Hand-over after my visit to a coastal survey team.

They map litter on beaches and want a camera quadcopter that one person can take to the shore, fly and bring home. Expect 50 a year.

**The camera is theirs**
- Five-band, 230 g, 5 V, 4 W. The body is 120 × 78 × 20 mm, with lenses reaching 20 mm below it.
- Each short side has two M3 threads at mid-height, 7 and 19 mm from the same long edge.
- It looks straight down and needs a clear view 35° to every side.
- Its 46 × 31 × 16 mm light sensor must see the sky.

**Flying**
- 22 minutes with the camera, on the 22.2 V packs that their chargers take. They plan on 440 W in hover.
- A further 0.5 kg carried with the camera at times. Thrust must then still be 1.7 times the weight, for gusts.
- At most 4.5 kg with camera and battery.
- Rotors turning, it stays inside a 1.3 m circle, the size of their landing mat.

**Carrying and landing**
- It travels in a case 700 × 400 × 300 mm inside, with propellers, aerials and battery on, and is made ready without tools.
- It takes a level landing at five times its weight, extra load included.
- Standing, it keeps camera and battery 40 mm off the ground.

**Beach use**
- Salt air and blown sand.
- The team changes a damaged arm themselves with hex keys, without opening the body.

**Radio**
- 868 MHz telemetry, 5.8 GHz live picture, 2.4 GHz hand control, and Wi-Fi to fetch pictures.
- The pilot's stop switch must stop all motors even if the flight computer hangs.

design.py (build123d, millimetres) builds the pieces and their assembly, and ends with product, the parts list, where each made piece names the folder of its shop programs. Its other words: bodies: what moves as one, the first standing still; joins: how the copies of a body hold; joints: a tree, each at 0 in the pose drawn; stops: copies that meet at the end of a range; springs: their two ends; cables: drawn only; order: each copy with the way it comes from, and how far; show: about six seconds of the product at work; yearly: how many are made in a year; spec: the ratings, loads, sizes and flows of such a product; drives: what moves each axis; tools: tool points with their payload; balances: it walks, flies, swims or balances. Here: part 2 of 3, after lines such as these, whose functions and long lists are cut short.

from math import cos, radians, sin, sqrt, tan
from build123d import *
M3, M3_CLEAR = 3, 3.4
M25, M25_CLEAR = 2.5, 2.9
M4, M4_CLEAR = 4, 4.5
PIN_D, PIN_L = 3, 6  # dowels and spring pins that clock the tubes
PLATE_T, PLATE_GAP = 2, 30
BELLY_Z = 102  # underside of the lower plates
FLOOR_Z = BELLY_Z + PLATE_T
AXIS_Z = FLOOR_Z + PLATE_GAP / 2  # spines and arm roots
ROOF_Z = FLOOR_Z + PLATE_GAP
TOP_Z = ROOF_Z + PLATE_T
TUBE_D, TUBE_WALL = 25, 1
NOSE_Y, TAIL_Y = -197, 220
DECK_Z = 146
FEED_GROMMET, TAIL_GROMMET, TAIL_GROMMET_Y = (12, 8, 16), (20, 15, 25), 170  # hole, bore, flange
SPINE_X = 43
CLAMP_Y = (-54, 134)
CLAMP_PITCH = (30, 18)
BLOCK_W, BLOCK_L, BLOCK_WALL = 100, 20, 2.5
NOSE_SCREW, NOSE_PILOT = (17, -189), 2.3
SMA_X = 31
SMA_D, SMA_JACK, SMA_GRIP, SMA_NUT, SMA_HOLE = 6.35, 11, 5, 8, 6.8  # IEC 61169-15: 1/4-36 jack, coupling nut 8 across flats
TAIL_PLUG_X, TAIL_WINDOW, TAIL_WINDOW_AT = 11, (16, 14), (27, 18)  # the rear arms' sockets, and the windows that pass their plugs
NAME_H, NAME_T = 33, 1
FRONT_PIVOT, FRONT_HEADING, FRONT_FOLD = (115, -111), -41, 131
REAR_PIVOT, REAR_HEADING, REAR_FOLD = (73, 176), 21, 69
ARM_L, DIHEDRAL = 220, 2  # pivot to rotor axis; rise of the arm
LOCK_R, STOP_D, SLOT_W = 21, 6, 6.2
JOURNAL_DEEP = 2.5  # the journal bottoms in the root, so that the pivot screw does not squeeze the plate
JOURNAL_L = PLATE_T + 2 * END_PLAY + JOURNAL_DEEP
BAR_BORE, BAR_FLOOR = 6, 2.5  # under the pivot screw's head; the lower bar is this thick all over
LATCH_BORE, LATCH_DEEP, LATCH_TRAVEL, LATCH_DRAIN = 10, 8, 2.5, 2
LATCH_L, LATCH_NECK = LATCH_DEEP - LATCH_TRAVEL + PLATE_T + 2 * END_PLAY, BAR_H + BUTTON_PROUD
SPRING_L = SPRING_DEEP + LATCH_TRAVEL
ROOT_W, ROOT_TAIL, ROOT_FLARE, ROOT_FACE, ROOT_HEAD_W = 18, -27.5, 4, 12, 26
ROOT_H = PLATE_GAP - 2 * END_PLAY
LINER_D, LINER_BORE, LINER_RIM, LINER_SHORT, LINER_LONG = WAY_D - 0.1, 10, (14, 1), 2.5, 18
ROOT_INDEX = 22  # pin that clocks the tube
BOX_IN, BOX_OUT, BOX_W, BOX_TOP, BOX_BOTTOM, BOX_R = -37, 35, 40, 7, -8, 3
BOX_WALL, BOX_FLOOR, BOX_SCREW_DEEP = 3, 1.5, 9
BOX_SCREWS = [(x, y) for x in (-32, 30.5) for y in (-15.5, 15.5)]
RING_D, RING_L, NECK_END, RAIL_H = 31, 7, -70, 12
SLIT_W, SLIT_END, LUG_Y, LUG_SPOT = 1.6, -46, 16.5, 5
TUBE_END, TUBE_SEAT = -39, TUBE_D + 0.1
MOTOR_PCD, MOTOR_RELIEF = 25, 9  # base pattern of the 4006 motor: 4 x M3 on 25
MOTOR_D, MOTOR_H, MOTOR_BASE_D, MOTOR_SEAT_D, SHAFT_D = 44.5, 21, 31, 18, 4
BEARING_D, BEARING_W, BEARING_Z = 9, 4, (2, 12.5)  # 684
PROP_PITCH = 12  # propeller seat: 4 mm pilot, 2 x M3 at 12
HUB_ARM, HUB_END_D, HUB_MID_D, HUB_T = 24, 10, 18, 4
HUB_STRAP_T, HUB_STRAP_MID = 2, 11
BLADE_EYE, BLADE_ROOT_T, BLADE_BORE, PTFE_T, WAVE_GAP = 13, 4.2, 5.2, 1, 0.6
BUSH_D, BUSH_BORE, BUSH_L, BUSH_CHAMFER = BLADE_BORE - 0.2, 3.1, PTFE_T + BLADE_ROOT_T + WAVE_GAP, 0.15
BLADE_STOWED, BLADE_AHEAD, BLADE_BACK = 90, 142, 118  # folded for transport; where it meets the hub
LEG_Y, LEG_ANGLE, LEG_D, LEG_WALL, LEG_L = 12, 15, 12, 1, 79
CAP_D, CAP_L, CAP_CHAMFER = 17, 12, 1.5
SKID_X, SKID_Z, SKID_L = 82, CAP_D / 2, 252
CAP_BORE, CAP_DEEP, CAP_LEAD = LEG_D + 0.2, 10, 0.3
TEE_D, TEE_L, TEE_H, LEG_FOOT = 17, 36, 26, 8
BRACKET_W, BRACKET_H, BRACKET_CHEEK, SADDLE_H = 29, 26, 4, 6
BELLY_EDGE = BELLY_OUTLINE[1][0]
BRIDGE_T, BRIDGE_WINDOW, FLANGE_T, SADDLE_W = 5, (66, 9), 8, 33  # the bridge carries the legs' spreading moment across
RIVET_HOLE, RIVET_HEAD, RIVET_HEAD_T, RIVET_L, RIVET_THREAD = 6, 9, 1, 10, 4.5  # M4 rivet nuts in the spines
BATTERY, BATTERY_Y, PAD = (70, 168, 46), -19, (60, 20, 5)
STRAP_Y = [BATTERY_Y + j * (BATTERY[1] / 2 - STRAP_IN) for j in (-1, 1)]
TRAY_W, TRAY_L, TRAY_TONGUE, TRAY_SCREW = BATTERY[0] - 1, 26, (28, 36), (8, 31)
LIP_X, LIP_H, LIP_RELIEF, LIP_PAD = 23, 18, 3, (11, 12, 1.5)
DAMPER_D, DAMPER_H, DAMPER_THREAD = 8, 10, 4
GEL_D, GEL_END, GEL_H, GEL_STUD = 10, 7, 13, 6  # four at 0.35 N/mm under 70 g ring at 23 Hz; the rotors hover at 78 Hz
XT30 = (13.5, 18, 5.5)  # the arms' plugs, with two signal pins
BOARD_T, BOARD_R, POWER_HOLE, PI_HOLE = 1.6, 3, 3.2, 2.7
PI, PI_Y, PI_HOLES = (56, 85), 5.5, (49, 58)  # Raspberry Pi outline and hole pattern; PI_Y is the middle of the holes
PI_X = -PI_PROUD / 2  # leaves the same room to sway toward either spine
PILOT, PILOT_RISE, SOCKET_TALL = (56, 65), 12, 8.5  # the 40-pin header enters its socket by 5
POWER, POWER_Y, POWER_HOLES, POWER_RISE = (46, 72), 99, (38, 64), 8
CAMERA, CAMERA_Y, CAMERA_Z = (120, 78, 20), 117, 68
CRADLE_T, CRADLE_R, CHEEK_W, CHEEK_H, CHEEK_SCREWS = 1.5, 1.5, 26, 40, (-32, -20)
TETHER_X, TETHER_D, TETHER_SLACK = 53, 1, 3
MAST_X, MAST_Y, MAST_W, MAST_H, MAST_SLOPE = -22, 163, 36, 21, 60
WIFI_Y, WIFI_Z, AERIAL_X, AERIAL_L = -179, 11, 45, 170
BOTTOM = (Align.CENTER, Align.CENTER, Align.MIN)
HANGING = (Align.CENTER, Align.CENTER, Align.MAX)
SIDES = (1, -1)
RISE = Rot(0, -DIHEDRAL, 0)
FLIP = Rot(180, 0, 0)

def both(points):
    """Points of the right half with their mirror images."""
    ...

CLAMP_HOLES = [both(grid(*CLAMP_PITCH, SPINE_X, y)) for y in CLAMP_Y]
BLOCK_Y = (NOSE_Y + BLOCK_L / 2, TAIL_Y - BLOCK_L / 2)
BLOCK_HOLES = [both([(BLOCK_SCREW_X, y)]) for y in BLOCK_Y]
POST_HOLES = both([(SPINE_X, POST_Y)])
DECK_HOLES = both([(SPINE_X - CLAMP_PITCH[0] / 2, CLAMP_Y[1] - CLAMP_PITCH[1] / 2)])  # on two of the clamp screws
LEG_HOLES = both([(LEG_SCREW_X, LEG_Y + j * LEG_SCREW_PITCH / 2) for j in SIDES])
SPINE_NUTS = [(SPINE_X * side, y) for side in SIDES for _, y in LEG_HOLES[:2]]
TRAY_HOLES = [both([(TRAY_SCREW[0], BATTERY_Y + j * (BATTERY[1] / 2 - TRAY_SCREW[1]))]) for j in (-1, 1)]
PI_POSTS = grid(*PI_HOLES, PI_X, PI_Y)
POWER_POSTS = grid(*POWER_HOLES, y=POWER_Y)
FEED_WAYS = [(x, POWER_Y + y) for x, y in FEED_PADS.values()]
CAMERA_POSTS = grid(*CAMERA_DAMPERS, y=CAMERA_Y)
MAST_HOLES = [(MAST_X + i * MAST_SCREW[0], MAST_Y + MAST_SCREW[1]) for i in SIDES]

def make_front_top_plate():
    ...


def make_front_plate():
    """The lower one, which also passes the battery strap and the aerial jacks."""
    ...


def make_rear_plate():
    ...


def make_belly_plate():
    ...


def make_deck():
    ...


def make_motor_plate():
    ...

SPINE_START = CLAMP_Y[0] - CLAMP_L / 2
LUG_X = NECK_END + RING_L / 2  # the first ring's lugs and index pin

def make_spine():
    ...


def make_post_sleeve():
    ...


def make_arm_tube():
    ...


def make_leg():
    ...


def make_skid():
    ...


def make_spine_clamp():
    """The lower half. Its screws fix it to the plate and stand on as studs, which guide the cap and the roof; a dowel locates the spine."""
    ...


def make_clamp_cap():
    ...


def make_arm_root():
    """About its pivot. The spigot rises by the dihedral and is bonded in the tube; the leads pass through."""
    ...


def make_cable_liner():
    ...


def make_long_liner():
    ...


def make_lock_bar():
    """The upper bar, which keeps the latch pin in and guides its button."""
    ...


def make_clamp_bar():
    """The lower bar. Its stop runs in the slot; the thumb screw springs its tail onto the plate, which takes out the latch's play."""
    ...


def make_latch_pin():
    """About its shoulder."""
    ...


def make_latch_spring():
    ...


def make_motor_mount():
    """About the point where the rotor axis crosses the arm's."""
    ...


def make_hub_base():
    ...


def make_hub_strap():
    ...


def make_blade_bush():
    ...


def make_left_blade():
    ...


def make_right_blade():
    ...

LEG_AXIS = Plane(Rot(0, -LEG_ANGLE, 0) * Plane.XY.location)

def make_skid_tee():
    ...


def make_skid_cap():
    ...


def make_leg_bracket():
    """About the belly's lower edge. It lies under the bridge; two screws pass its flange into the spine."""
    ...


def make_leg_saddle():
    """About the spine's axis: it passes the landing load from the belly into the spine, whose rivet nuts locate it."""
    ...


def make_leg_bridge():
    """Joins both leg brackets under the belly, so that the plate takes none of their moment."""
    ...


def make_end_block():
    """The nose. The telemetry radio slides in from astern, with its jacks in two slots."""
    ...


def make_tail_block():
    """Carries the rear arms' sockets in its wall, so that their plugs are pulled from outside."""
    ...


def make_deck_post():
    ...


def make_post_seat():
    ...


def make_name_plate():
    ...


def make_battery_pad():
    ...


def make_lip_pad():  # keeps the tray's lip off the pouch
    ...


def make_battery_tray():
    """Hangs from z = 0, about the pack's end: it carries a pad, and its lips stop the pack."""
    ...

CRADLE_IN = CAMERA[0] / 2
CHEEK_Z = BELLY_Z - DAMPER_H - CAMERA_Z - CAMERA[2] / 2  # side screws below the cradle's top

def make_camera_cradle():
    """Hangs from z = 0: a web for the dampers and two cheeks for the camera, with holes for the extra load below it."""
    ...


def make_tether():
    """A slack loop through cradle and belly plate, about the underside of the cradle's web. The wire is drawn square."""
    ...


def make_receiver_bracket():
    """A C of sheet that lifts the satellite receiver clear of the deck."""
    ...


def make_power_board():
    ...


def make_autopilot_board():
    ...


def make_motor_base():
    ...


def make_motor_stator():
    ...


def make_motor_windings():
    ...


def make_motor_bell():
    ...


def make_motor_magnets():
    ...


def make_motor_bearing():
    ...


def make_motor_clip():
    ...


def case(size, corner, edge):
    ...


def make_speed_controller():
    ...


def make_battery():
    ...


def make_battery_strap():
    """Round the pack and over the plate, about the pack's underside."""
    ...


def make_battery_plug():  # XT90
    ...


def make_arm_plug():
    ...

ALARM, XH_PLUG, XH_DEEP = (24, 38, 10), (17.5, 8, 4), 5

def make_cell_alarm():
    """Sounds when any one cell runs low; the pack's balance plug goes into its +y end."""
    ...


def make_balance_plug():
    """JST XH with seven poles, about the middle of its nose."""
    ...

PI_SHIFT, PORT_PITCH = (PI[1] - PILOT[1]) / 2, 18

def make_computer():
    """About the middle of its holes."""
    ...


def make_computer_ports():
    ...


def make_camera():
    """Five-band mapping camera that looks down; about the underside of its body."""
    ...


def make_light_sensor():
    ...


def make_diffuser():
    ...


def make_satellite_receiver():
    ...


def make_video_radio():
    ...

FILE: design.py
def make_control_receiver():
    with BuildPart() as receiver:
        add(case((42, 22, 14), 2, 1))
        with Locations((0, 0, 14)), GridLocations(7, 1, 5, 1):
            Box(2, 16, 2, mode=Mode.SUBTRACT)
    return receiver.part


def make_telemetry_radio():
    with BuildPart() as radio:
        add(case((72, 14, 18), 1.5, 1))
        with Locations(*both([(SMA_X, 0)])):
            Cylinder(SMA_D / 2, SMA_JACK, align=HANGING)
    return radio.part


def whip(length, tip, lean, elbow):
    """A stub aerial that hangs from the mouth of its coupling nut, leaning toward +x after an elbow."""
    knee = -SMA_NUT - 4
    with BuildPart() as aerial:
        with BuildSketch():  # the nut turns on the aerial, but is drawn as one with it
            RegularPolygon(SMA_NUT / 2, 6, major_radius=False)
        extrude(amount=-SMA_NUT)
        Cylinder(3.5, -knee, align=HANGING)
        Hole(SMA_D / 2, SMA_GRIP)
        with Locations((0, 0, knee)):
            Sphere(4.4)
            if elbow:
                Cylinder(4, elbow, rotation=(0, 90, 0), align=BOTTOM)
        with Locations((elbow, 0, knee)):
            if elbow:
                Sphere(4.4)
            Cone(tip / 2, 4.2, length, rotation=(0, -lean, 0), align=HANGING)
    return aerial.part


def make_long_whip():
    return whip(56, 6, 18, 0)


def make_short_whip():
    return whip(25, 3.4, 56, 10)


USB_TONGUE = (12.2, 11, 1.8)


def make_wifi_adapter():
    """About the middle of its aerial hinge, seen from above."""
    with BuildPart() as adapter:
        with Locations((0, 41)):
            add(case((32, 80, 16), 6, 4))
        with BuildSketch(Plane.XY.offset(WIFI_Z)):  # the round head, with a barrel to each side
            with BuildLine():
                Polyline((17, 0), (AERIAL_X - 6.4, 0), (AERIAL_X - 6.4, 5.5), (26, 5.5), (26, 6.3), (17, 6.3), (17, 0))
            make_face()
            with Locations((0, 0)):
                RectangleRounded(36, 2 * WIFI_Z - 0.4, 7)
            mirror(about=Plane.YZ)
            split(bisect_by=Plane.XZ, keep=Keep.BOTTOM)
        revolve(axis=Axis((0, 0, WIFI_Z), (1, 0, 0)))
        with Locations((0, 81, 9)):  # USB 3 micro-B socket
            Box(*USB_TONGUE, mode=Mode.SUBTRACT)
        with BuildSketch(Plane.XY.offset(16)):  # the gap round its pairing button
            with Locations((-8, 38)):
                RectangleRounded(6.5, 11, 1.5)
                RectangleRounded(5.3, 9.8, 0.9, mode=Mode.SUBTRACT)
        extrude(amount=-1, mode=Mode.SUBTRACT)
    return adapter.part


def make_wifi_aerial():
    """About its knuckle, along z."""
    with BuildPart() as aerial:
        Cone(6.4, 5.8, AERIAL_L, align=BOTTOM)
        Sphere(6.4)
        split(bisect_by=Plane((0, 0, AERIAL_L - 4), z_dir=(-0.5, 0, 1)), keep=Keep.BOTTOM)
    return aerial.part


def make_usb_plug():
    with BuildPart() as plug:
        add(case((18, 24, 11), 3, 2))
        with Locations((0, -12, 6)):
            Box(USB_TONGUE[0] + 0.03, *USB_TONGUE[1:])
        with Locations((0, 12, 6)):
            Cone(4, 2.8, 10, rotation=(-90, 0, 0), align=BOTTOM)
    return plug.part


# ======== bought: standard parts
def screw(d, length, head, high, key, dome=False):
    with BuildPart() as part:
        Cylinder(head / 2, high, align=BOTTOM)
        if dome:
            fillet(part.edges().sort_by(Axis.Z)[-1], high - 0.3)
        else:
            chamfer(part.edges().sort_by(Axis.Z)[-1], d / 12)
        Cylinder(d / 2, length, align=HANGING)
        chamfer(part.edges().sort_by(Axis.Z)[0], d / 10)
        with BuildSketch(Plane.XY.offset(high)):
            RegularPolygon(key / 2, 6, major_radius=False)
        extrude(amount=-0.55 * high, mode=Mode.SUBTRACT)
    return part.part


def cap_screw(length, d=M3):  # ISO 4762
    return screw(d, length, *{M3: (5.5, 3, 2.5), M25: (4.5, 2.5, 2)}[d])


def button_screw(length, d=M3):  # ISO 7380
    return screw(d, length, *{M4: (7.6, 2.2, 2.5), M3: (5.7, 1.65, 2), M25: (4.7, 1.4, 1.5)}[d], dome=True)


def make_nose_screw():  # ISO 7049
    with BuildPart() as part:
        Cylinder(2.75, 2.4, align=BOTTOM)
        fillet(part.edges().sort_by(Axis.Z)[-1], 1.2)
        with Locations((0, 0, 2.4)), PolarLocations(0, 2, 0, 180):
            Box(3, 0.7, 3, mode=Mode.SUBTRACT)
        Cylinder(1.45, 9.5, align=HANGING)
    return part.part


def make_thumb_screw():  # DIN 464
    with BuildPart() as part:
        with Locations((0, 0, 6)):
            Cylinder(8, 3.5, align=BOTTOM)
        chamfer(part.edges().filter_by(GeomType.CIRCLE), 0.4)
        with Locations((0, 0, 8)), PolarLocations(8, 46):
            Box(0.6, 0.6, 6, rotation=(0, 0, 45), mode=Mode.SUBTRACT)
        Cylinder(4, 6, align=BOTTOM)
        Cylinder(M4 / 2, 12, align=HANGING)
    return part.part


def make_dowel():  # ISO 2338
    with BuildPart() as dowel:
        Cylinder(PIN_D / 2, PIN_L, align=BOTTOM)
        chamfer(dowel.edges().filter_by(GeomType.CIRCLE), 0.3)
    return dowel.part


def make_spring_pin():  # ISO 8752, as fitted
    with BuildPart() as pin:
        add(make_dowel())
        Hole(PIN_D / 2 - 0.6)
        Box(PIN_D, 0.35, PIN_L, align=(Align.MIN, Align.CENTER, Align.MIN), mode=Mode.SUBTRACT)
    return pin.part


def make_rivet_nut():
    """Its head bears on z = 0."""
    with BuildPart() as nut:
        Cylinder(RIVET_HEAD / 2, RIVET_HEAD_T, align=BOTTOM)
        Cylinder(RIVET_HOLE / 2, RIVET_L, align=HANGING)  # without the collar that setting folds out of its neck
        Hole(M4 / 2)
        with Locations((0, 0, RIVET_THREAD - RIVET_L)):
            Cylinder(M4 / 2 + 0.35, RIVET_L, align=BOTTOM, mode=Mode.SUBTRACT)
    return nut.part


def hexagon(height, d=M3):
    with BuildPart() as part:
        with BuildSketch():
            RegularPolygon({M3: 5.5, M25: 5}[d] / 2, 6, major_radius=False)
        extrude(amount=height)
        Hole(d / 2)
    return part.part


def make_lock_nut():  # ISO 10511
    with BuildPart() as nut:
        add(hexagon(2.4))
        Cylinder(2.6, 4, align=BOTTOM)
        fillet(nut.edges().sort_by(Axis.Z)[-1], 0.6)
        Hole(M3 / 2)
    return nut.part


def ring(bore, outside, height):
    with BuildPart() as part:
        Cylinder(outside / 2, height, align=BOTTOM)
        Hole(bore / 2)
    return part.part


def make_damper():
    with BuildPart() as damper:
        Cylinder(DAMPER_D / 2, DAMPER_H, align=BOTTOM)
        with Locations((0, 0, DAMPER_H), (0, 0, DAMPER_THREAD)):
            Hole(M3 / 2, DAMPER_THREAD)
    return damper.part


def make_gel_mount():
    with BuildPart() as mount:
        with Locations((0, 0, 3)):  # the gel, between two end caps
            Cylinder(GEL_D / 2, GEL_H - 5, align=BOTTOM)
        fillet(mount.edges().filter_by(GeomType.CIRCLE), 1.4)
        Cylinder(GEL_END / 2, GEL_H, align=BOTTOM)
        Cylinder(M25 / 2, GEL_H + GEL_STUD, align=BOTTOM)
        Cylinder(M25 / 2, DAMPER_THREAD, align=BOTTOM, mode=Mode.SUBTRACT)
    return mount.part


def grommet(hole, bore, flange):
    """For a panel from z = 0 to PLATE_T."""
    with BuildPart() as part:
        with Locations((0, 0, -1), (0, 0, PLATE_T + 1)):
            Cylinder(flange / 2, 2)
        fillet(part.edges().filter_by(GeomType.CIRCLE), 0.8)
        Cylinder(hole / 2, PLATE_T, align=BOTTOM)
        Hole(bore / 2)
    return part.part


FEED_D = 5.5  # 10 AWG silicone wire


def make_cable_tie():
    """Drawn tight on a battery lead, along z; its head bears on the grommet."""
    with BuildPart() as tie:
        Cylinder(FEED_D / 2 + 1, 2.5)
        with Locations((0, -FEED_D / 2)):
            Box(5, 3.6, 4.7, align=(Align.CENTER, Align.MAX, Align.CENTER))
        Hole(FEED_D / 2)
    return tie.part


# ======== where things go
# The arms: side, pivot, heading and fold of the right-hand one, sense of the rotor (1: anticlockwise), angle of its hub to the arm.
ARMS = {"front left": (-1, FRONT_PIVOT, FRONT_HEADING, FRONT_FOLD, 1, 91), "front right": (1, FRONT_PIVOT, FRONT_HEADING, FRONT_FOLD, -1, -19),
        "rear right": (1, REAR_PIVOT, REAR_HEADING, REAR_FOLD, 1, -62), "rear left": (-1, REAR_PIVOT, REAR_HEADING, REAR_FOLD, -1, -77)}
SENSE = [arm[4] for arm in ARMS.values()]
ROOTS = [Pos(side * x, y, AXIS_Z) * Rot(0, 0, 90 + side * (heading - 90)) for side, (x, y), heading, *_ in ARMS.values()]
MOUNTS = [root * RISE * Pos(ARM_L, 0, 0) for root in ROOTS]
MOTORS = [mount * Pos(0, 0, BOX_TOP + PLATE_T) for mount in MOUNTS]
ROTORS = [motor * Rot(0, 0, arm[5]) for motor, arm in zip(MOTORS, ARMS.values())]
HUBS = [rotor * Pos(0, 0, MOTOR_H) for rotor in ROTORS]
PINS = [hub * Rot(0, 0, a) * Pos(HUB_ARM, 0, HUB_T) for hub in HUBS for a in (0, 180)]
BLADES = [pin * Pos(0, 0, PTFE_T + BLADE_ROOT_T / 2) for pin in PINS]
TAIL_WAYS = [root * RISE * Pos((ROOT_TAIL - LINER_RIM[0] / 2 * sin(radians(DIHEDRAL))) / cos(radians(DIHEDRAL)), 0, 0) * Rot(0, -90, 0) for root in ROOTS[:2]]
SIDE_WAYS = [root * Pos(-LOCK_R / 2, side * ROOT_W / 2, 0) * Rot(-side * 90, 0, 0) for root, side in zip(ROOTS[2:], SIDES)]
BARS = [root * turn * Pos(0, 0, ROOT_H / 2 - JOURNAL_DEEP + JOURNAL_L) for root in ROOTS for turn in (Rot(0, 0, 0), FLIP)]
LATCHES = [bar * Pos(-LOCK_R, 0, 0) for bar in BARS[0::2]]
SPRINGS = [latch * Pos(0, 0, -LATCH_L - LATCH_TRAVEL) for latch in LATCHES]
CLAMPS = [Pos(i * SPINE_X, y, AXIS_Z) for y in CLAMP_Y for i in SIDES]
GEAR = [Pos(0, LEG_Y, 0) * Rot(0, 0, a) for a in (0, 180)]
TEES = [gear * Pos(SKID_X, 0, SKID_Z) for gear in GEAR]
TRAYS = [Pos(0, BATTERY_Y, BELLY_Z) * Rot(0, 0, a) * Pos(0, BATTERY[1] / 2, 0) for a in (180, 0)]
PAD_Z = BELLY_Z - CRADLE_T - PAD[2]
BATTERY_Z = PAD_Z - BATTERY[2]
FLANGE_Z, WASHER_T = BELLY_Z - BRIDGE_T - FLANGE_T, 0.8
PI_Z = FLOOR_Z + GEL_H
PORT_Y = PI_Y + PI_SHIFT + PI[1] / 2 + 1
PILOT_Z = PI_Z + BOARD_T + PILOT_RISE
POWER_Z = FLOOR_Z + POWER_RISE
CRADLE_Z = BELLY_Z - DAMPER_H
DECK_TOP = DECK_Z + PLATE_T
SHORT_CLAMPED = [p for holes in CLAMP_HOLES for p in holes if p not in DECK_HOLES]
RADIO_Z = FLOOR_Z + BLOCK_WALL
WHIP_Z = RADIO_Z - SMA_JACK + SMA_GRIP
LIGHT_AT, VIDEO_AT, CONTROL_AT = (-17, 104), (27, 102), (-18, 199)
SATELLITE_AT = (MAST_X, MAST_Y - 10)
PLUG_AT, ARM_PLUG_AT = (-SPINE_X - CLAMP_PITCH[0] / 2, -84), ((46, -130, ROOF_Z - XT30[2]), (TAIL_PLUG_X, TAIL_Y + 1, FLOOR_Z + BLOCK_WALL))
ARM_PLUG_TURN = ((-90, -90), (180, 0))  # front and rear, right and left: the square side toward the red lead
ALARM_AT = (14, -152)
BALANCE_AT = (ALARM_AT[0], ALARM_AT[1] + ALARM[1] / 2 - XH_DEEP, BELLY_Z - ALARM[2] / 2)


def above(points, z):
    return [Pos(x, y, z) for x, y in points]


def below(points, z):
    return [Pos(x, y, z) * FLIP for x, y in points]


if __name__ == "__main__":
    spine, sleeve, clamp, clamp_cap = make_spine(), make_post_sleeve(), make_spine_clamp(), make_clamp_cap()
    dowel, spring_pin, rivet_nut, tray, lip_pad = make_dowel(), make_spring_pin(), make_rivet_nut(), make_battery_tray(), make_lip_pad()
    clamp_bar, latch, spring = make_clamp_bar(), make_latch_pin(), make_latch_spring()
    root, arm_tube, bar, mount, motor_plate = make_arm_root(), make_arm_tube(), make_lock_bar(), make_motor_mount(), make_motor_plate()
    base, stator, windings, bell, magnets = make_motor_base(), make_motor_stator(), make_motor_windings(), make_motor_bell(), make_motor_magnets()
    bearing, clip, esc = make_motor_bearing(), make_motor_clip(), make_speed_controller()
    short_liner, long_liner, gel_mount, feed_grommet, tie = make_cable_liner(), make_long_liner(), make_gel_mount(), grommet(*FEED_GROMMET), make_cable_tie()
    hub, strap, bush, left_blade, right_blade = make_hub_base(), make_hub_strap(), make_blade_bush(), make_left_blade(), make_right_blade()
    leg, skid, tee, cap, bracket, saddle = make_leg(), make_skid(), make_skid_tee(), make_skid_cap(), make_leg_bracket(), make_leg_saddle()
    deck_post, post_seat, pad, battery_strap, tether = make_deck_post(), make_post_seat(), make_battery_pad(), make_battery_strap(), make_tether()
    aerial, arm_plug, damper, nut, thumb = make_wifi_aerial(), make_arm_plug(), make_damper(), make_lock_nut(), make_thumb_screw()
    ptfe, wave, spacer = ring(5.3, 10, PTFE_T), ring(5.3, 10, WAVE_GAP), ring(3.2, 6, DECK_Z - TOP_Z)  # the wave washer at its working height
    standoff, pillar, plain_nut = hexagon(POWER_RISE), hexagon(PILOT_RISE, M25), hexagon(2.4)
    caps = {n: cap_screw(n) for n in (8, 12, 40, 50)}
    buttons = {n: button_screw(n) for n in (5, 6, 10, 12)}
    spine_screw, washer, nose_screw = button_screw(30, M4), ring(4.3, 9, WASHER_T), make_nose_screw()
    plate_screw, ring_screw, pi_screw = button_screw(8, M25), cap_screw(12, M25), button_screw(5, M25)
    assembly = Compound(children=[
        Pos(0, 0, BELLY_Z) * make_belly_plate(),  # Belly plate-1
        Pos(0, 0, BELLY_Z) * make_front_plate(),  # Front plate-1
        Pos(0, 0, ROOF_Z) * make_front_top_plate(),  # Front top plate-1
        Pos(0, 0, ROOF_Z) * make_rear_plate(),  # Rear plate-1
        *[Pos(i * SPINE_X, SPINE_START, AXIS_Z) * Rot(0, 0, 90) * spine for i in SIDES],  # Spine
        *[at * rivet_nut for at in below(SPINE_NUTS, AXIS_Z - TUBE_D / 2)],  # Rivet nut
        *[at * clamp for at in CLAMPS],  # Spine clamp
        *[at * Pos(0, 0, -PLATE_GAP / 2) * dowel for at in CLAMPS],  # Spine dowel
        *[at * FLIP * clamp_cap for at in CLAMPS],  # Clamp cap
        *[at * caps[40] for at in below(SHORT_CLAMPED, BELLY_Z)],  # Clamp screw
        *[at * nut for at in above(SHORT_CLAMPED, TOP_Z)],  # Clamp nut
        Pos(0, BLOCK_Y[0], FLOOR_Z) * make_end_block(),  # End block-1
        Pos(0, BLOCK_Y[1], FLOOR_Z) * Rot(0, 0, 180) * make_tail_block(),  # Tail block-1
        *[at * nose_screw for at in above(both([NOSE_SCREW]), TOP_Z)],  # Nose screw
        *[at * caps[40] for holes in BLOCK_HOLES for at in above(holes, TOP_Z)],  # Block screw
        *[at * nut for holes in BLOCK_HOLES for at in below(holes, BELLY_Z)],  # Block nut
        Pos(0, NOSE_Y, ROOF_Z - NAME_H / 2) * Rot(90, 0, 0) * make_name_plate(),  # Name plate-1
        Pos(0, 0, DECK_Z) * make_deck(),  # Deck-1
        *[at * deck_post for at in above(POST_HOLES, AXIS_Z)],  # Deck post
        *[at * post_seat for at in below(POST_HOLES, AXIS_Z)],  # Post seat
        *[at * Rot(0, -90, 0) * sleeve for at in above(POST_HOLES, FLOOR_Z)],  # Post sleeve
        *[at * spacer for at in above(DECK_HOLES, TOP_Z)],  # Deck spacer
        *[at * caps[50] for at in above(POST_HOLES, DECK_TOP)],  # Deck screw
        *[at * caps[40] for at in above(DECK_HOLES, DECK_TOP)],  # Spacer screw
        *[at * plain_nut for at in below(POST_HOLES, BELLY_Z)],  # Deck nut
        # landing gear
        *[at * Pos(BELLY_EDGE, 0, BELLY_Z) * bracket for at in GEAR],  # Leg bracket
        *[at * Pos(SPINE_X, 0, AXIS_Z) * saddle for at in GEAR],  # Leg saddle
        Pos(0, LEG_Y, BELLY_Z - BRIDGE_T) * make_leg_bridge(),  # Leg bridge-1
        *[at * washer for at in below(SPINE_NUTS, FLANGE_Z)],  # Spine washer
        *[at * spine_screw for at in below(SPINE_NUTS, FLANGE_Z - WASHER_T)],  # Spine screw
        *[at * caps[50] for at in below(LEG_HOLES, BELLY_Z - BRACKET_H)],  # Leg screw
        *[at * nut for at in above(LEG_HOLES, FLOOR_Z + SADDLE_H)],  # Leg nut
        *[at * LEG_AXIS.offset(LEG_FOOT).location * Rot(0, -90, 0) * leg for at in TEES],  # Leg
        *[at * tee for at in TEES],  # Skid tee
        *[at * Pos(0, -SKID_L / 2, 0) * Rot(0, 0, 90) * skid for at in TEES],  # Skid
        *[at * Rot(a, 0, 0) * Pos(0, 0, CAP_DEEP - CAP_L - SKID_L / 2) * cap for at in TEES for a in (90, -90)],  # Skid cap
        # arms
        *[at * root for at in ROOTS],  # Arm root
        *[at * bar for at in BARS[0::2]],  # Lock bar
        *[at * clamp_bar for at in BARS[1::2]],  # Clamp bar
        *[at * Pos(0, 0, BAR_FLOOR) * caps[12] for at in BARS],  # Pivot screw
        *[at * Pos(-LOCK_R, 0, BAR_FLOOR) * thumb for at in BARS[1::2]],  # Thumb screw
        *[at * latch for at in LATCHES],  # Latch pin
        *[at * spring for at in SPRINGS],  # Latch spring
        *[at * RISE * Pos(ROOT_FACE, 0, 0) * arm_tube for at in ROOTS],  # Arm tube
        *[at * RISE * Pos(ROOT_INDEX, 0, -TUBE_D / 2) * spring_pin for at in ROOTS],  # Root index pin
        *[at * mount for at in MOUNTS],  # Motor mount
        *[at * long_liner for at in TAIL_WAYS],  # Tail liner
        *[at * short_liner for at in SIDE_WAYS],  # Side liner
        *[at * RISE * Pos(ROOT_FACE, 0, 0) * Rot(0, 90, 0) * long_liner for at in ROOTS],  # Root liner
        *[at * Pos(TUBE_END, 0, 0) * Rot(0, -90, 0) * short_liner for at in MOUNTS],  # Mount liner
        *[at * Pos(LUG_X, 0, -RING_D / 2) * spring_pin for at in MOUNTS],  # Mount index pin
        *[at * Pos(LUG_X, j * LUG_Y, -RAIL_H / 2) * FLIP * ring_screw for at in MOUNTS for j in SIDES],  # Ring screw
        *[at * Pos(2, 0, BOX_BOTTOM + BOX_FLOOR) * esc for at in MOUNTS],  # Speed controller
        *[at * Pos(0, 0, BOX_TOP) * motor_plate for at in MOUNTS],  # Motor plate
        *[at * hole * plate_screw for at in MOTORS for hole in above(BOX_SCREWS, 0)],  # Plate screw
        *[at * Rot(0, 0, a) * Pos(MOTOR_PCD / 2, 0, -PLATE_T) * FLIP * buttons[6] for at in MOTORS for a in range(45, 360, 90)],  # Motor screw
        *[at * base for at in MOTORS],  # Motor base
        *[at * stator for at in MOTORS],  # Motor stator
        *[at * windings for at in MOTORS],  # Motor windings
        *[at * Pos(0, 0, z) * bearing for at in MOTORS for z in BEARING_Z],  # Motor bearing
        # rotors
        *[at * bell for at in ROTORS],  # Motor bell
        *[at * magnets for at in ROTORS],  # Motor magnets
        *[at * Pos(0, 0, BEARING_Z[0] - 0.6) * clip for at in ROTORS],  # Motor clip
        *[at * hub for at in HUBS[:2]],  # Front hub
        *[at * hub for at in HUBS[2:]],  # Rear hub
        *[at * Pos(0, 0, HUB_T + BUSH_L) * strap for at in HUBS[:2]],  # Front hub strap
        *[at * Pos(0, 0, HUB_T + BUSH_L) * strap for at in HUBS[2:]],  # Rear hub strap
        *[at * Pos(0, j * PROP_PITCH / 2, HUB_T) * caps[8] for at in HUBS for j in SIDES],  # Hub screw
        *[at * bush for at in PINS],  # Blade bush
        *[at * ptfe for at in PINS],  # Blade washer
        *[at * Pos(0, 0, BUSH_L - WAVE_GAP) * wave for at in PINS],  # Wave washer
        *[at * Pos(0, 0, BUSH_L + HUB_STRAP_T) * buttons[12] for at in PINS],  # Blade screw
        *[at * left_blade for k, at in enumerate(BLADES) if SENSE[k // 2] > 0],  # Anticlockwise blade
        *[at * right_blade for k, at in enumerate(BLADES) if SENSE[k // 2] < 0],  # Clockwise blade
        # supply
        Pos(0, BATTERY_Y, BATTERY_Z) * make_battery(),  # Battery-1
        *[at * tray for at in TRAYS],  # Battery tray
        *[at * Pos(i * (LIP_X + TRAY_W / 2) / 2, LIP_PAD[2], LIP_PAD[1] / 2 - LIP_H) * Rot(90, 0, 0) * lip_pad for at in TRAYS for i in SIDES],  # Lip pad
        *[at * buttons[10] for holes in TRAY_HOLES for at in below(holes, BELLY_Z - CRADLE_T)],  # Tray screw
        *[at * nut for holes in TRAY_HOLES for at in above(holes, FLOOR_Z)],  # Tray nut
        *[Pos(0, y, PAD_Z) * pad for y in STRAP_Y],  # Battery pad
        Pos(*ALARM_AT, BELLY_Z) * Rot(0, 180, 0) * make_cell_alarm(),  # Cell alarm-1
        Pos(*BALANCE_AT) * make_balance_plug(),  # Balance plug-1
        *[Pos(0, y, BATTERY_Z) * battery_strap for y in STRAP_Y],  # Battery strap
        Pos(*PLUG_AT, BELLY_Z) * Rot(0, 180, 0) * make_battery_plug(),  # Battery plug-1
        *[Pos(*at) * Rot(0, 0, a) * arm_plug for place, turn in zip(ARM_PLUG_AT, ARM_PLUG_TURN) for at, a in zip(both([place]), turn)],  # Arm plug
        *[at * feed_grommet for at in above(FEED_WAYS, BELLY_Z)],  # Feed grommet
        *[at * tie for at in above(FEED_WAYS, FLOOR_Z + 4.35)],  # Cable tie
        Pos(0, TAIL_GROMMET_Y, BELLY_Z) * grommet(*TAIL_GROMMET),  # Tail grommet-1
        Pos(0, POWER_Y, POWER_Z) * make_power_board(),  # Power board-1
        *[at * standoff for at in above(POWER_POSTS, FLOOR_Z)],  # Standoff
        *[at * buttons[5] for at in below(POWER_POSTS, BELLY_Z) + above(POWER_POSTS, POWER_Z + BOARD_T)],  # Standoff screw
        # control
        *[at * gel_mount for at in above(PI_POSTS, FLOOR_Z)],  # Gel mount
        *[at * pi_screw for at in below(PI_POSTS, BELLY_Z)],  # Gel mount screw
        Pos(PI_X, PI_Y, PI_Z) * make_computer(),  # Computer-1
        Pos(PI_X, PORT_Y - 8.5, PI_Z + BOARD_T) * Rot(0, 0, 180) * make_computer_ports(),  # Computer ports-1
        *[at * pillar for at in above(PI_POSTS, PI_Z + BOARD_T)],  # Pillar
        Pos(PI_X, PI_Y, PILOT_Z) * make_autopilot_board(),  # Autopilot board-1
        *[at * pi_screw for at in above(PI_POSTS, PILOT_Z + BOARD_T)],  # Autopilot screw
        # camera and sensors
        *[at * damper for at in above(CAMERA_POSTS, CRADLE_Z)],  # Damper
        *[at * buttons[5] for at in above(CAMERA_POSTS, FLOOR_Z) + below(CAMERA_POSTS, CRADLE_Z - CRADLE_T)],  # Damper screw
        Pos(0, CAMERA_Y, CRADLE_Z) * make_camera_cradle(),  # Camera cradle-1
        *[Pos(i * TETHER_X, CAMERA_Y + sum(CHEEK_SCREWS) / 2, CRADLE_Z - CRADLE_T) * tether for i in SIDES],  # Tether
        Pos(0, CAMERA_Y, CAMERA_Z) * make_camera(),  # Camera-1
        *[Pos(i * (CRADLE_IN + CRADLE_T), CAMERA_Y + y, CRADLE_Z - CHEEK_Z) * Rot(0, i * 90, 0) * buttons[6] for i in SIDES for y in CHEEK_SCREWS],  # Camera screw
        Pos(*LIGHT_AT, DECK_TOP) * make_light_sensor(),  # Light sensor-1
        Pos(*LIGHT_AT, DECK_TOP + 15) * make_diffuser(),  # Diffuser-1
        Pos(MAST_X, MAST_Y, TOP_Z) * make_receiver_bracket(),  # Receiver bracket-1
        *[at * buttons[10] for at in above(MAST_HOLES, TOP_Z + CRADLE_T)],  # Bracket screw
        *[at * nut for at in below(MAST_HOLES, ROOF_Z)],  # Bracket nut
        Pos(*SATELLITE_AT, TOP_Z + MAST_H) * make_satellite_receiver(),  # Satellite receiver-1
        # radios
        Pos(*VIDEO_AT, DECK_TOP) * make_video_radio(),  # Video radio-1
        Pos(*CONTROL_AT, TOP_Z) * make_control_receiver(),  # Control receiver-1
        Pos(0, BLOCK_Y[0], RADIO_Z) * make_telemetry_radio(),  # Telemetry radio-1
        Pos(SMA_X, BLOCK_Y[0], WHIP_Z) * Rot(0, 0, -20) * make_long_whip(),  # Long whip-1
        Pos(-SMA_X, BLOCK_Y[0], WHIP_Z) * Rot(0, 0, 205) * make_short_whip(),  # Short whip-1
        Pos(0, WIFI_Y, TOP_Z) * make_wifi_adapter(),  # Wifi adapter-1
        *[Pos(i * AERIAL_X, WIFI_Y, TOP_Z + WIFI_Z) * Rot(-8, 0, 0) * Rot(0, 0, 90 - i * 90) * Rot(0, 47, 0) * aerial for i in SIDES],  # Wifi aerial
        Pos(0, WIFI_Y + 93, TOP_Z + 3) * make_usb_plug(),  # USB plug-1
    ])


# ======== the product
def point(frame, x=0, y=0, z=0):
    return [round(v, 3) for v in (frame * Pos(x, y, z)).position]


def way(frame, x=0, y=0, z=0):
    return [round(v, 5) for v in (frame * Pos(x, y, z)).position - frame.position]


def of(name, k=0, each=1):
    """The k-th set of copies of a piece."""
    return [f"{name}-{k * each + n + 1}" for n in range(each)]


def made(folder, material, finish):
    return {"folder": folder, "material": material, "finish": finish}


def bought(name, material, finish, grams, **more):
    return {"bought": name, "material": material, "finish": finish, "grams": grams, **more}


def standard(name, finish="stainless steel"):
    return {"bought": name, "finish": finish}


def thread(start, end, d=M3, pitch=0.5, male=False):
    return {"male": male, "d": d, "pitch": pitch, "from": list(start), "to": list(end)}


def put(copies, side, travel=60):
    return {"put": copies, "from": list(side), "travel": travel}


UP, DOWN, AHEAD, ASTERN = (0, 0, 1), (0, 0, -1), (0, -1, 0), (0, 1, 0)
LAMINATE = "phenolic laminate"
ALUMINIUM, SHEET, STAINLESS = "aluminium 6061-T6", "aluminium 5052-H32", "stainless steel 316"
TUBING = ALUMINIUM
CARBON, TUBE_BLACK, BLACK, RED = "#454c54 plastic", "#2e333a plastic", "#1f2226 plastic", "#b3243c anodised"
DARK, DARK_TUBE, DARK_SCREW = "black anodised", "#2e333a anodised", "#24272b stainless steel"
MOTOR = "brushless outrunner motor 4006, 380 KV, 24 V 17.5 A, shaft 4, sealed bearings"
COMPUTER = "single-board computer, Raspberry Pi size, without audio jack, 5 V 1 A"
WIFI = "USB Wi-Fi adapter 5 V 0.5 A with two aerials"
LIGHT = "downwelling light sensor 5 V 0.05 A"
PROPELLER = "folding propeller blade 15 x 5.5 inch, {}, of a balanced pair, rated 8000 rpm"
FINE, COARSE, SMA = dict(d=M25, pitch=0.45), dict(d=M4, pitch=0.7), dict(d=SMA_D, pitch=25.4 / 36)
WHIP = dict(threads=[thread((0, 0, 0), (0, 0, -SMA_GRIP), **SMA)])

pieces = {
    "Belly plate": made("belly_plate", LAMINATE, CARBON),
    "Front plate": made("front_plate", LAMINATE, CARBON),
    "Front top plate": made("front_top_plate", LAMINATE, CARBON),
    "Rear plate": made("rear_plate", LAMINATE, CARBON),
    "Deck": made("deck", LAMINATE, CARBON),
    "Battery tray": made("battery_tray", SHEET, DARK),
    "Motor plate": made("motor_plate", LAMINATE, TUBE_BLACK),
    "Spine": made("spine", TUBING, DARK_TUBE),
    "Arm tube": made("arm_tube", TUBING, DARK_TUBE),
    "Leg": made("leg", TUBING, DARK_TUBE),
    "Skid": made("skid", TUBING, DARK_TUBE),
    "Spine clamp": made("spine_clamp", ALUMINIUM, DARK),
    "Clamp cap": made("clamp_cap", ALUMINIUM, DARK),
    "Arm root": made("arm_root", ALUMINIUM, DARK),
    "Lock bar": made("lock_bar", ALUMINIUM, DARK),
    "Clamp bar": made("clamp_bar", ALUMINIUM, DARK),
    "Latch pin": made("latch_pin", STAINLESS, DARK_SCREW),
    "Latch spring": made("latch_spring", "stainless steel 304", "stainless steel"),
    "Leg bridge": made("leg_bridge", ALUMINIUM, DARK),

    "Motor mount": made("motor_mount", ALUMINIUM, RED),
    **{name: made("long_liner", "PA6", BLACK) for name in ("Root liner", "Tail liner")},
    **{name: made("cable_liner", "PA6", BLACK) for name in ("Mount liner", "Side liner")},
    "Post sleeve": made("post_sleeve", ALUMINIUM, "aluminium"),
    "Front hub": made("hub_base", ALUMINIUM, DARK),
    "Rear hub": made("hub_base", ALUMINIUM, RED),
    "Front hub strap": made("hub_strap", ALUMINIUM, DARK),
    "Rear hub strap": made("hub_strap", ALUMINIUM, RED),
    "Blade bush": made("blade_bush", STAINLESS, "stainless steel"),
    "Leg bracket": made("leg_bracket", "PA12", BLACK),
    "Leg saddle": made("leg_saddle", "PA12", BLACK),
    "Skid tee": made("skid_tee", "PA12", BLACK),
    "Skid cap": made("skid_cap", "ABS", BLACK),
    "End block": made("end_block", "PA12", TUBE_BLACK),
    "Tail block": made("tail_block", "PA12", TUBE_BLACK),
    "Deck post": made("deck_post", "PA12", BLACK),
    "Post seat": made("post_seat", "PA12", BLACK),
    "Name plate": made("name_plate", "ASA", "white plastic"),
    "Battery pad": made("battery_pad", "foam", "black foam"),
    "Lip pad": made("lip_pad", "rubber EPDM", "black rubber"),
    "Camera cradle": made("camera_cradle", SHEET, "#4a5054 anodised"),
    "Receiver bracket": made("receiver_bracket", SHEET, "#4a5054 anodised"),
    "Power board": made("power_board", "FR4", "green"),
    "Autopilot board": made("autopilot_board", "FR4", "black"),
    "Motor base": bought(MOTOR, "aluminium 7075", DARK, 8, threads=[
        thread(point(at), point(at, z=4.5)) for at in PolarLocations(MOTOR_PCD / 2, 4, 45)]),
    "Motor stator": bought(MOTOR, "electrical steel", "dark grey paint", 17),
    "Motor windings": bought(MOTOR, "copper", "copper", 14),
    "Motor bearing": bought(MOTOR, "stainless steel", "stainless steel", 1),
    "Motor bell": bought(MOTOR, "aluminium and steel", DARK, 19, threads=[
        thread((0, j * PROP_PITCH / 2, MOTOR_H), (0, j * PROP_PITCH / 2, MOTOR_H - 4)) for j in SIDES]),
    "Motor magnets": bought(MOTOR, "neodymium magnet", "nickel", 8),
    "Motor clip": bought(MOTOR, "stainless steel", "stainless steel", 0.1),
    **{f"{hand} blade": bought(PROPELLER.format(hand.lower()), "carbon-filled PA6", "#39424e plastic", 9.5) for hand in ("Anticlockwise", "Clockwise")},
    "Speed controller": bought("brushless speed controller 30 A, 6S, coated", "FR4", "#1c4a8c plastic", 14),
    "Battery": bought("lithium polymer battery 6S 22.2 V 10 Ah 12C, with balance lead", "lithium polymer", "#a8323f plastic", 1250),
    "Balance plug": bought("JST XH plug, 7 poles, on the battery's balance lead", "PA6", "white plastic", 0.7),
    "Cell alarm": bought("cell voltage alarm, 2 to 8 cells", "ABS", BLACK, 9),
    "Battery strap": bought("hook-and-loop strap 20 x 300", "fabric", "black fabric", 6, flexible=True),
    "Tether": bought("stainless lock wire 1 x 80, ends twisted together", "stainless steel", "stainless steel", 0.5, flexible=True),
    # Each plug is drawn mated with its socket, as one piece; in use the two pull apart
    "Battery plug": bought("XT90-S anti-spark plug and socket, 90 A", "PA6", "#d8c22a plastic", 15),
    "Arm plug": bought("XT30 (2+2) plug and socket, 30 A and two signal pins", "PA6", "#d8c22a plastic", 3),
    "Computer": bought(COMPUTER, "FR4", "#2c6b3c plastic", 28),
    "Computer ports": bought(COMPUTER, "steel", "nickel", 16),
    "Camera": bought("five-band multispectral camera 5 V 4 W, with USB data port", "aluminium", "#b03a48 paint", 230, threads=[
        thread((i * CRADLE_IN, y, CAMERA[2] / 2), (i * (CRADLE_IN - 6), y, CAMERA[2] / 2)) for i in SIDES for y in CHEEK_SCREWS]),
    "Light sensor": bought(LIGHT, "ABS", "#d2303c plastic", 24),
    "Diffuser": bought(LIGHT, "PTFE", "white plastic", 1),
    "Satellite receiver": bought("satellite receiver with compass 5 V 0.05 A", "ABS", "#3a4048 plastic", 17),
    "Video radio": bought("digital video link radio 5.8 GHz 5 V 0.4 A, USB input, built-in aerials", "ABS", "#3a4048 plastic", 22),
    "Control receiver": bought("control receiver 2.4 GHz 5 V 0.1 A", "ABS", BLACK, 14),
    "Telemetry radio": bought("telemetry radio 868 MHz 5 V 0.3 A", "ABS", BLACK, 24, threads=[
        thread((i * SMA_X, 0, -1), (i * SMA_X, 0, -SMA_JACK), male=True, **SMA) for i in SIDES]),
    "Long whip": bought("SMA whip aerial 868 MHz", "TPE", BLACK, 7, **WHIP),
    "Short whip": bought("SMA stub aerial 868 MHz, elbow", "TPE", BLACK, 5, **WHIP),
    "Wifi adapter": bought(WIFI, "ABS", "#353b44 plastic", 48),
    "Wifi aerial": bought(WIFI, "ABS", TUBE_BLACK, 18),
    "USB plug": bought("USB 3 micro-B plug, moulded on its lead", "PVC", "white plastic", 6),
    "Damper": bought("rubber buffer mount 8 x 10 M3, two tapped holes, 30 Shore A", "rubber", "black rubber", 1.5, threads=[
        thread((0, 0, 0), (0, 0, DAMPER_THREAD)), thread((0, 0, DAMPER_H), (0, 0, DAMPER_H - DAMPER_THREAD))]),
    "Gel mount": bought("silicone gel mount 10 x 13 M2.5, stud 6 mm and tapped hole, 0.35 N/mm", "silicone", "black rubber", 1.6, threads=[
        thread((0, 0, 0), (0, 0, DAMPER_THREAD), **FINE), thread((0, 0, GEL_H), (0, 0, GEL_H + GEL_STUD), male=True, **FINE)]),
    "Feed grommet": bought("rubber grommet for a 12 mm hole, 12 x 8, 2 mm panel", "rubber", "black rubber", 0.95, flexible=True),
    "Tail grommet": bought("rubber grommet for a 20 mm hole, 20 x 15, 2 mm panel", "rubber", "black rubber", 1.9, flexible=True),
    "Cable tie": bought("cable tie 2.5 x 100, nylon, 80 N", "PA6", BLACK, 0.15, flexible=True),
    "Standoff": bought("brass hexagon spacer M3 x 8, tapped through", "brass", "brass", 1.4, threads=[
        thread((0, 0, 0), (0, 0, POWER_RISE / 2)), thread((0, 0, POWER_RISE), (0, 0, POWER_RISE / 2))]),
    "Pillar": bought("brass hexagon spacer M2.5 x 12, tapped through", "brass", "brass", 1.7, threads=[
        thread((0, 0, 0), (0, 0, PILOT_RISE / 2), **FINE), thread((0, 0, PILOT_RISE), (0, 0, PILOT_RISE / 2), **FINE)]),
    "Deck spacer": bought("aluminium round spacer M3 x 10, plain, outside 6", "aluminium", DARK, 0.55),
    "Thumb screw": bought("knurled thumb screw M4 x 12, with collar, head 16 x 9.5", "stainless steel 303", DARK_SCREW, 8.7, threads=[
        thread((0, 0, 0), (0, 0, -12), male=True, **COARSE)]),
    "Clamp screw": bought("fully threaded socket cap screw M3 x 40, A2", "stainless steel", "stainless steel", 2.2, threads=[
        thread((0, 0, 0), (0, 0, -40), male=True)]),
    "Rivet nut": bought("blind rivet nut M4, flat head, sheet 0.5-3, stainless", "stainless steel", "stainless steel", 1.4, threads=[
        thread((0, 0, RIVET_THREAD - RIVET_L), (0, 0, -RIVET_L), **COARSE)]),
    **{name: bought("slotted spring pin ISO 8752 3 x 6, stainless", "stainless spring steel 301", "stainless steel", 0.2, flexible=True)
       for name in ("Root index pin", "Mount index pin")},
    "Blade washer": bought("ptfe washer M5, 5.3 x 10 x 1", "ptfe", BLACK, 0.12),
    "Wave washer": bought("wave spring washer 5.3 x 10, three waves, free height 1.3, 30 N/mm", "stainless spring steel 301", DARK_SCREW, 0.08),
    "Spine dowel": standard("ISO2338 3x6"),
    "Spine washer": standard("ISO7089 M4"),
    "Nose screw": standard("TAPPING 2.9x9.5"),
    "Block screw": standard("ISO4762 M3x40", DARK_SCREW),
    "Leg screw": standard("ISO4762 M3x50", DARK_SCREW),
    **{name: standard("ISO7380 M3x10") for name in ("Bracket screw", "Tray screw")},
    **{name: standard("ISO10511 M3") for name in ("Clamp nut", "Block nut", "Leg nut", "Bracket nut", "Tray nut")},
    "Deck screw": standard("ISO4762 M3x50 nylon patch", DARK_SCREW),
    "Spacer screw": standard("ISO4762 M3x40 nylon patch", DARK_SCREW),
    "Spine screw": standard("ISO7380 M4x30 nylon patch"),
    "Deck nut": standard("ISO4032 M3"),
    "Pivot screw": standard("ISO4762 M3x12 nylon patch", DARK_SCREW),
    "Ring screw": standard("ISO4762 M2.5x12 nylon patch", DARK_SCREW),
    "Plate screw": standard("ISO7380 M2.5x8 nylon patch"),
    "Hub screw": standard("ISO4762 M3x8 nylon patch"),
    "Blade screw": standard("ISO7380 M3x12 nylon patch", DARK_SCREW),
    **{name: standard("ISO7380 M2.5x5 nylon patch") for name in ("Gel mount screw", "Autopilot screw")},
    **{name: standard("ISO7380 M3x5 nylon patch") for name in ("Standoff screw", "Damper screw")},
    **{name: standard("ISO7380 M3x6 nylon patch") for name in ("Motor screw", "Camera screw")},
}

bodies, joints, stops, springs, drives, joins, arm_steps, propeller_steps = {"frame": []}, [], [], [], [], [], [], []
ON_ARM = {"Arm root": 1, "Arm tube": 1, "Root index pin": 1, "Lock bar": 1, "Clamp bar": 1, "Pivot screw": 2, "Thumb screw": 1, "Latch spring": 1,
          "Motor mount": 1, "Root liner": 1, "Mount liner": 1, "Mount index pin": 1, "Ring screw": 2, "Speed controller": 1, "Motor plate": 1,
          "Plate screw": 4, "Motor screw": 4}
STATOR = {"Motor base": 1, "Motor stator": 1, "Motor windings": 1, "Motor bearing": 2}
ROTOR = {"Motor bell": 1, "Motor magnets": 1, "Motor clip": 1}
ON_HUB = {"Hub screw": 2, "Blade bush": 2, "Blade washer": 2, "Wave washer": 2, "Blade screw": 2}
STOWED = {}  # joint values for folding: both blades lie back along each arm, and its latch is pressed
for k, (name, (side, _, _, fold, sense, hub_angle)) in enumerate(ARMS.items()):
    mine = {piece: of(piece, k, n) for piece, n in {**ON_ARM, **STATOR, **ROTOR, **ON_HUB}.items()}
    take = lambda names: [copy for piece in names for copy in mine[piece]]
    end = "Front" if k < 2 else "Rear"
    hub_copy, strap_copy = of(f"{end} hub", k % 2), of(f"{end} hub strap", k % 2)
    blades = of("Anticlockwise blade" if sense > 0 else "Clockwise blade", k // 2, 2)
    roof, floor = ("Front top plate-1", "Front plate-1") if k < 2 else ("Rear plate-1", "Belly plate-1")
    entry_liner = of("Tail liner" if k < 2 else "Side liner", k % 2)
    out, up, down = way(MOUNTS[k], x=1), way(MOUNTS[k], z=1), way(MOUNTS[k], z=-1)
    arm, rotor, catch, pin = f"{name} arm", f"{name} rotor", f"{name} latch", f"Latch pin-{k + 1}"

    bodies[arm] = take(ON_ARM) + take(STATOR) + entry_liner
    bodies[rotor] = take(ROTOR) + take(ON_HUB) + hub_copy + strap_copy
    bodies[catch] = [pin]
    STOWED.update({rotor: sense * (90 - hub_angle), f"{name} blade 1": BLADE_STOWED, f"{name} blade 2": -BLADE_STOWED, catch: LATCH_TRAVEL})
    joints += [
        {"name": f"{name} fold", "type": "hinge", "on": "frame", "moves": arm, "at": point(ROOTS[k]), "axis": [0, 0, side],
         "range": [0, fold], "holds_by": [pin, roof],
         "after": STOWED},  # the blades are laid back first by hand; nothing interlocks them
        {"name": catch, "type": "slide", "on": arm, "moves": catch, "at": point(LATCHES[k]), "axis": list(DOWN), "range": [0, LATCH_TRAVEL]},
        {"name": rotor, "type": "hinge", "on": arm, "moves": rotor, "at": point(MOTORS[k]), "axis": way(MOTORS[k], z=sense)}]
    stops += [{"joint": f"{name} fold", "at": at, "between": [*mine["Clamp bar"], floor]} for at in (0, fold)]
    stops += [{"joint": catch, "at": at, "between": [pin, *mine[piece]]} for at, piece in ((0, "Lock bar"), (LATCH_TRAVEL, "Arm root"))]
    springs.append({"copy": mine["Latch spring"][0], "from": [arm, point(SPRINGS[k])], "to": [catch, point(SPRINGS[k], z=SPRING_L)]})
    # 380 rpm/V is 0.025 N m/A: 12 A rated, 17.5 A peak; 7000 rpm under load
    drives.append({"joint": rotor, "by": mine["Motor stator"] + mine["Motor bell"], "rated": 0.3, "peak": 0.44, "speed": 42000})
    for n, copy in enumerate(blades):
        hinge = f"{name} blade {n + 1}"
        bodies[hinge] = [copy]
        joints.append({"name": hinge, "type": "hinge", "on": rotor, "moves": hinge, "at": point(BLADES[2 * k + n]), "axis": up,
                       "range": [-BLADE_BACK, BLADE_AHEAD] if sense > 0 else [-BLADE_AHEAD, BLADE_BACK], "holds_by": [mine["Wave washer"][n], copy]})
    joins += [[*mine["Arm tube"], *mine["Arm root"], "glue"], [*mine["Motor mount"], *mine["Arm tube"], "clamp"],
              [*mine["Root index pin"], *mine["Arm root"], "press"], [*mine["Mount index pin"], *mine["Motor mount"], "press"],
              *[[copy, *mine["Arm root"], "glue"] for copy in mine["Root liner"] + entry_liner], [*mine["Mount liner"], *mine["Motor mount"], "glue"],
              [*mine["Speed controller"], *mine["Motor mount"], "glue"]]  # the controller is held by thermal tape
    arm_steps += [
        {"group": f"{name} motor", "steps": [{"put": take(STATOR) + take(ROTOR)}, put(mine["Motor plate"], down), put(mine["Motor screw"], down)]},
        {"group": f"{name} mount", "steps": [{"put": mine["Motor mount"]}, put(mine["Mount liner"], way(MOUNTS[k], x=-1))]},
        {"group": arm, "steps": [
            {"put": mine["Arm root"]}, put(entry_liner, way((TAIL_WAYS + SIDE_WAYS)[k], z=1)), put(mine["Root liner"], out), put(mine["Arm tube"], out),
            put(mine["Root index pin"], down), put([f"@{name} mount"], out),
            put(mine["Mount index pin"], down), put(mine["Ring screw"], down), put(mine["Speed controller"], up),
            put([f"@{name} motor"], up), put(mine["Plate screw"], up)]}]
    propeller_steps += [
        {"group": f"{name} propeller", "steps": [{"put": hub_copy}, *[put(copies, up) for copies in (
            mine["Blade bush"], mine["Blade washer"], blades, mine["Wave washer"], strap_copy, mine["Blade screw"])]]},
        put([f"@{name} propeller"], up), put(mine["Hub screw"], up)]

gear_steps = []
for k, at in enumerate(TEES):
    leg_copy, tee_copy, skid_copy, bracket_copy, cap_copies = of("Leg", k), of("Skid tee", k), of("Skid", k), of("Leg bracket", k), of("Skid cap", k, 2)
    along = way(at * LEG_AXIS.location, z=1)
    joins += [[*leg_copy, *tee_copy, "glue"], [*leg_copy, *bracket_copy, "glue"], [*skid_copy, *tee_copy, "glue"],
              *[[copy, *skid_copy, "glue"] for copy in cap_copies]]
    gear_steps.append({"group": f"leg {k + 1}", "steps": [
        {"put": tee_copy}, put(skid_copy, ASTERN, SKID_L), put(cap_copies[:1], way(at, y=1)), put(cap_copies[1:], way(at, y=-1)),
        put(leg_copy, along), put(bracket_copy, along)]})

joins += [[*pair, "glue"] for pair in (  # double-sided tape, which is cut through to change the unit
    ("Name plate-1", "End block-1"), ("Battery plug-1", "Front plate-1"), ("Cell alarm-1", "Front plate-1"),
    ("Battery tray-1", "Battery pad-1"), ("Battery tray-2", "Battery pad-2"),
    ("Light sensor-1", "Deck-1"), ("Video radio-1", "Deck-1"), ("Satellite receiver-1", "Receiver bracket-1"),
    ("Control receiver-1", "Rear plate-1"), ("Telemetry radio-1", "End block-1"), ("Wifi adapter-1", "Front top plate-1"))]
joins += [[copy, seat, "glue"] for k, seat in enumerate(("Front top plate-1", "Tail block-1")) for copy in of("Arm plug", k, 2)]  # tape on the socket half only
joins += [[copy, f"Battery tray-{k + 1}", "glue"] for k in range(2) for copy in of("Lip pad", k, 2)]
joins += [[f"Spine dowel-{n}", f"Spine clamp-{n}", "press"] for n in range(1, 5)]
joins += [[copy, f"Spine-{k + 1}", "crimp"] for k in range(2) for copy in of("Rivet nut", k, 2)]
joins += [["USB plug-1", "Wifi adapter-1", "press"], ["Balance plug-1", "Cell alarm-1", "press"]]  # held by the socket's springs and pulled out by hand
joins += [[copy, "Battery-1", "tie"] for copy in of("Battery strap", 0, 2)]  # hook and loop, opened to change the pack
joins += [[copy, "Camera cradle-1", "tie"] for copy in of("Tether", 0, 2)]
joins += [[copy, "Belly plate-1", "snap"] for copy in (*of("Feed grommet", 0, 2), "Tail grommet-1")]

every = lambda name, count: of(name, 0, count)
uppers, lowers = every("Pivot screw", 8)[0::2], every("Pivot screw", 8)[1::2]
FRONT_STUDS = len(CLAMP_HOLES[0])


def floor_steps(k, studs):
    """What makes a lower plate one piece with its clamps, studs and battery tray."""
    return [put([f"@clamp {n}" for n in (2 * k + 1, 2 * k + 2)], UP), put(studs, DOWN),
            put(of("Battery tray", k), DOWN), put(of("Tray screw", k, 2), DOWN), put(of("Tray nut", k, 2), UP)]


order = [
    *arm_steps, *gear_steps,
    *[{"group": f"clamp {n}", "steps": [{"put": [f"Spine clamp-{n}"]}, put([f"Spine dowel-{n}"], DOWN)]} for n in range(1, 5)],
    *[{"group": f"spine {k + 1}", "steps": [{"put": of("Spine", k)}, put(of("Rivet nut", k, 2), DOWN)]} for k in range(2)],
    {"group": "nose", "steps": [{"put": ["End block-1"]}, put(["Telemetry radio-1"], ASTERN)]},
    {"group": "front floor", "steps": [{"put": ["Front plate-1"]}, *floor_steps(0, every("Clamp screw", FRONT_STUDS))]},
    {"group": "belly", "steps": [
        {"put": ["Belly plate-1"]}, put([*every("Feed grommet", 2), "Tail grommet-1"], UP), *floor_steps(1, every("Clamp screw", 14)[FRONT_STUDS:]),
        put(every("Gel mount", 4) + every("Standoff", 4), UP), put(every("Gel mount screw", 4) + of("Standoff screw", 0, 4), DOWN),
        put(every("Damper", 4), DOWN), put(of("Damper screw", 0, 4), UP)]},
    {"group": "front roof", "steps": [{"put": ["Front top plate-1"]}, put(of("Arm plug", 0, 2), DOWN)]},
    {"group": "rear roof", "steps": [
        {"put": ["Rear plate-1"]}, put(["Receiver bracket-1"], UP), put(every("Bracket screw", 2), UP), put(every("Bracket nut", 2), DOWN)]},
    # Both floors lie on the bench. The spines drop onto their dowels, and the caps and roofs over their studs.
    {"put": ["@belly", "@front floor"]}, {"put": every("Cable tie", 2), "in_place": "tied"},
    put(every("Post seat", 2) + every("Leg saddle", 2), UP), put(["@spine 1", "@spine 2"], UP), put(every("Post sleeve", 2) + every("Clamp cap", 4), UP),
    put(["Power board-1"], UP), put(of("Standoff screw", 1, 4), UP),
    put(["Computer-1", "Computer ports-1"], UP), put(every("Pillar", 4), UP), put(["Autopilot board-1"], UP), put(every("Autopilot screw", 4), UP),
    put(["@nose", "Tail block-1"], UP), put(of("Arm plug", 1, 2), AHEAD, 25), put(["@front roof", "@rear roof"], UP),
    put(every("Clamp nut", 14) + every("Block screw", 4) + every("Nose screw", 2), UP), put(every("Block nut", 4), DOWN),
    put(every("Deck post", 2) + every("Deck spacer", 2), UP), put(["Deck-1"], UP),
    put(every("Deck screw", 2) + every("Spacer screw", 2), UP), put(every("Deck nut", 2), DOWN),
    put(["Leg bridge-1"], DOWN), put(["@leg 1", "@leg 2"], DOWN), put(every("Spine washer", 4), DOWN),
    put(every("Spine screw", 4) + every("Leg screw", 4), DOWN), put(every("Leg nut", 4), UP),
    # Each arm slides in between the finished plates, and comes out the same way for repair.
    *[step for k, name in enumerate(ARMS) for step in (
        put([f"@{name} arm"], way(ROOTS[k], x=1), 80), put(of("Clamp bar", k), DOWN), put([lowers[k], *of("Thumb screw", k)], DOWN))],
    put(every("Latch spring", 4), UP), put(every("Latch pin", 4), UP), put(every("Lock bar", 4), UP), put(uppers, UP),
    put(["Camera cradle-1"], DOWN), put(of("Damper screw", 1, 4), DOWN), {"put": every("Tether", 2), "in_place": "threaded"}, put(["Camera-1"], DOWN),
    put(of("Camera screw", 0, 2), (1, 0, 0)), put(of("Camera screw", 1, 2), (-1, 0, 0)),
    put(["Light sensor-1", "Diffuser-1"], UP), put(["Video radio-1", "Satellite receiver-1", "Control receiver-1"], UP),
    put(["Wifi adapter-1", *every("Wifi aerial", 2)], UP), put(["USB plug-1"], ASTERN, 8), put(["Name plate-1"], AHEAD),
    put(["Long whip-1", "Short whip-1", "Battery plug-1", "Cell alarm-1", *every("Battery pad", 2), *every("Lip pad", 4)], DOWN), put(["Battery-1"], DOWN),
    {"put": every("Battery strap", 2), "in_place": "threaded"}, put(["Balance plug-1"], ASTERN, 8),
    *propeller_steps,
]


def cable(d, colour, *runs):
    """A lead through runs of (body, frame, points); it heads along the way from each point's neighbours."""
    spots = [(body, Vector(point(frame, *p))) for body, frame, points in runs for p in points]
    ways = [(b[1] - a[1]).normalized() for a, b in zip(spots, spots[1:])]
    heads = [ways[0], *[(a + b).normalized() for a, b in zip(ways, ways[1:])], ways[-1]]
    return {"d": d, "finish": f"{colour} rubber", "through": [[body, [round(v, 2) for v in at], [round(v, 3) for v in head]] for (body, at), head in zip(spots, heads)]}


def fixed(*points, side=1):
    return "frame", Location(), [(side * x, y, z) for x, y, z in points]


def on_power(at, z):
    return at[0], POWER_Y + at[1], POWER_Z + z


def on_pilot(at, z):
    return PI_X + at[0], PI_Y + at[1], PILOT_Z + BOARD_T + z


# Rail 22.2 V, 73 A peak and 20 A in hover: battery, XT90-S plug (the isolator), 10 AWG, shunt on the power board,
#   then for each arm 18 AWG through an XT30 plug to a 30 A speed controller (17.5 A peak), and three phase wires to its motor.
#   As on all such aircraft the pack is bare cells, and nothing in this rail can open in flight. The autopilot watches its volts and
#   amperes; the balance lead goes to the cell alarm, or to the charger.
# Flight rail 5 V, 2 A: a 5 A step-down converter behind a 2 A fuse on the power board. It feeds only the autopilot board, and through
#   that the computer with its Wi-Fi adapter (1.5 A), the receivers and the telemetry radio.
# Payload rail 5 V, 1.25 A: a 2 A converter with its own fuse and short-circuit limit, for camera and light sensor (0.85 A) and video radio (0.4 A).
# Rail 3.3 V, 0.1 A: regulator on the autopilot board, for its gyroscope, barometer, converter and fail-safe processor.
# The autopilot board sends a pulse line through each arm's plug to its speed controller, and has a lead each to the satellite receiver,
# control receiver, telemetry radio and camera trigger, and from there to the video radio.
# Stop: the fail-safe processor reads the control receiver itself. It ends the pulses, which stops all four motors, on the pilot's stop switch
#   or when the computer falls silent; its watchdog, or the arming switch on the board, shuts the gate behind it.
# The motors have no brakes, encoders or fans.
# A signal lead of several cores is drawn as one cable, and ends at its socket without the keyed plug that it has
PLUG_Z, PLUG_FRONT, PLUG_REAR = BELLY_Z - 5.25, PLUG_AT[1] - 17, PLUG_AT[1] + 17
PLUS_X, MINUS_X = PLUG_AT[0] + 5, PLUG_AT[0] - 5  # the leads pass each side of a clamp screw's head
PACK_FRONT = BATTERY_Y - BATTERY[1] / 2
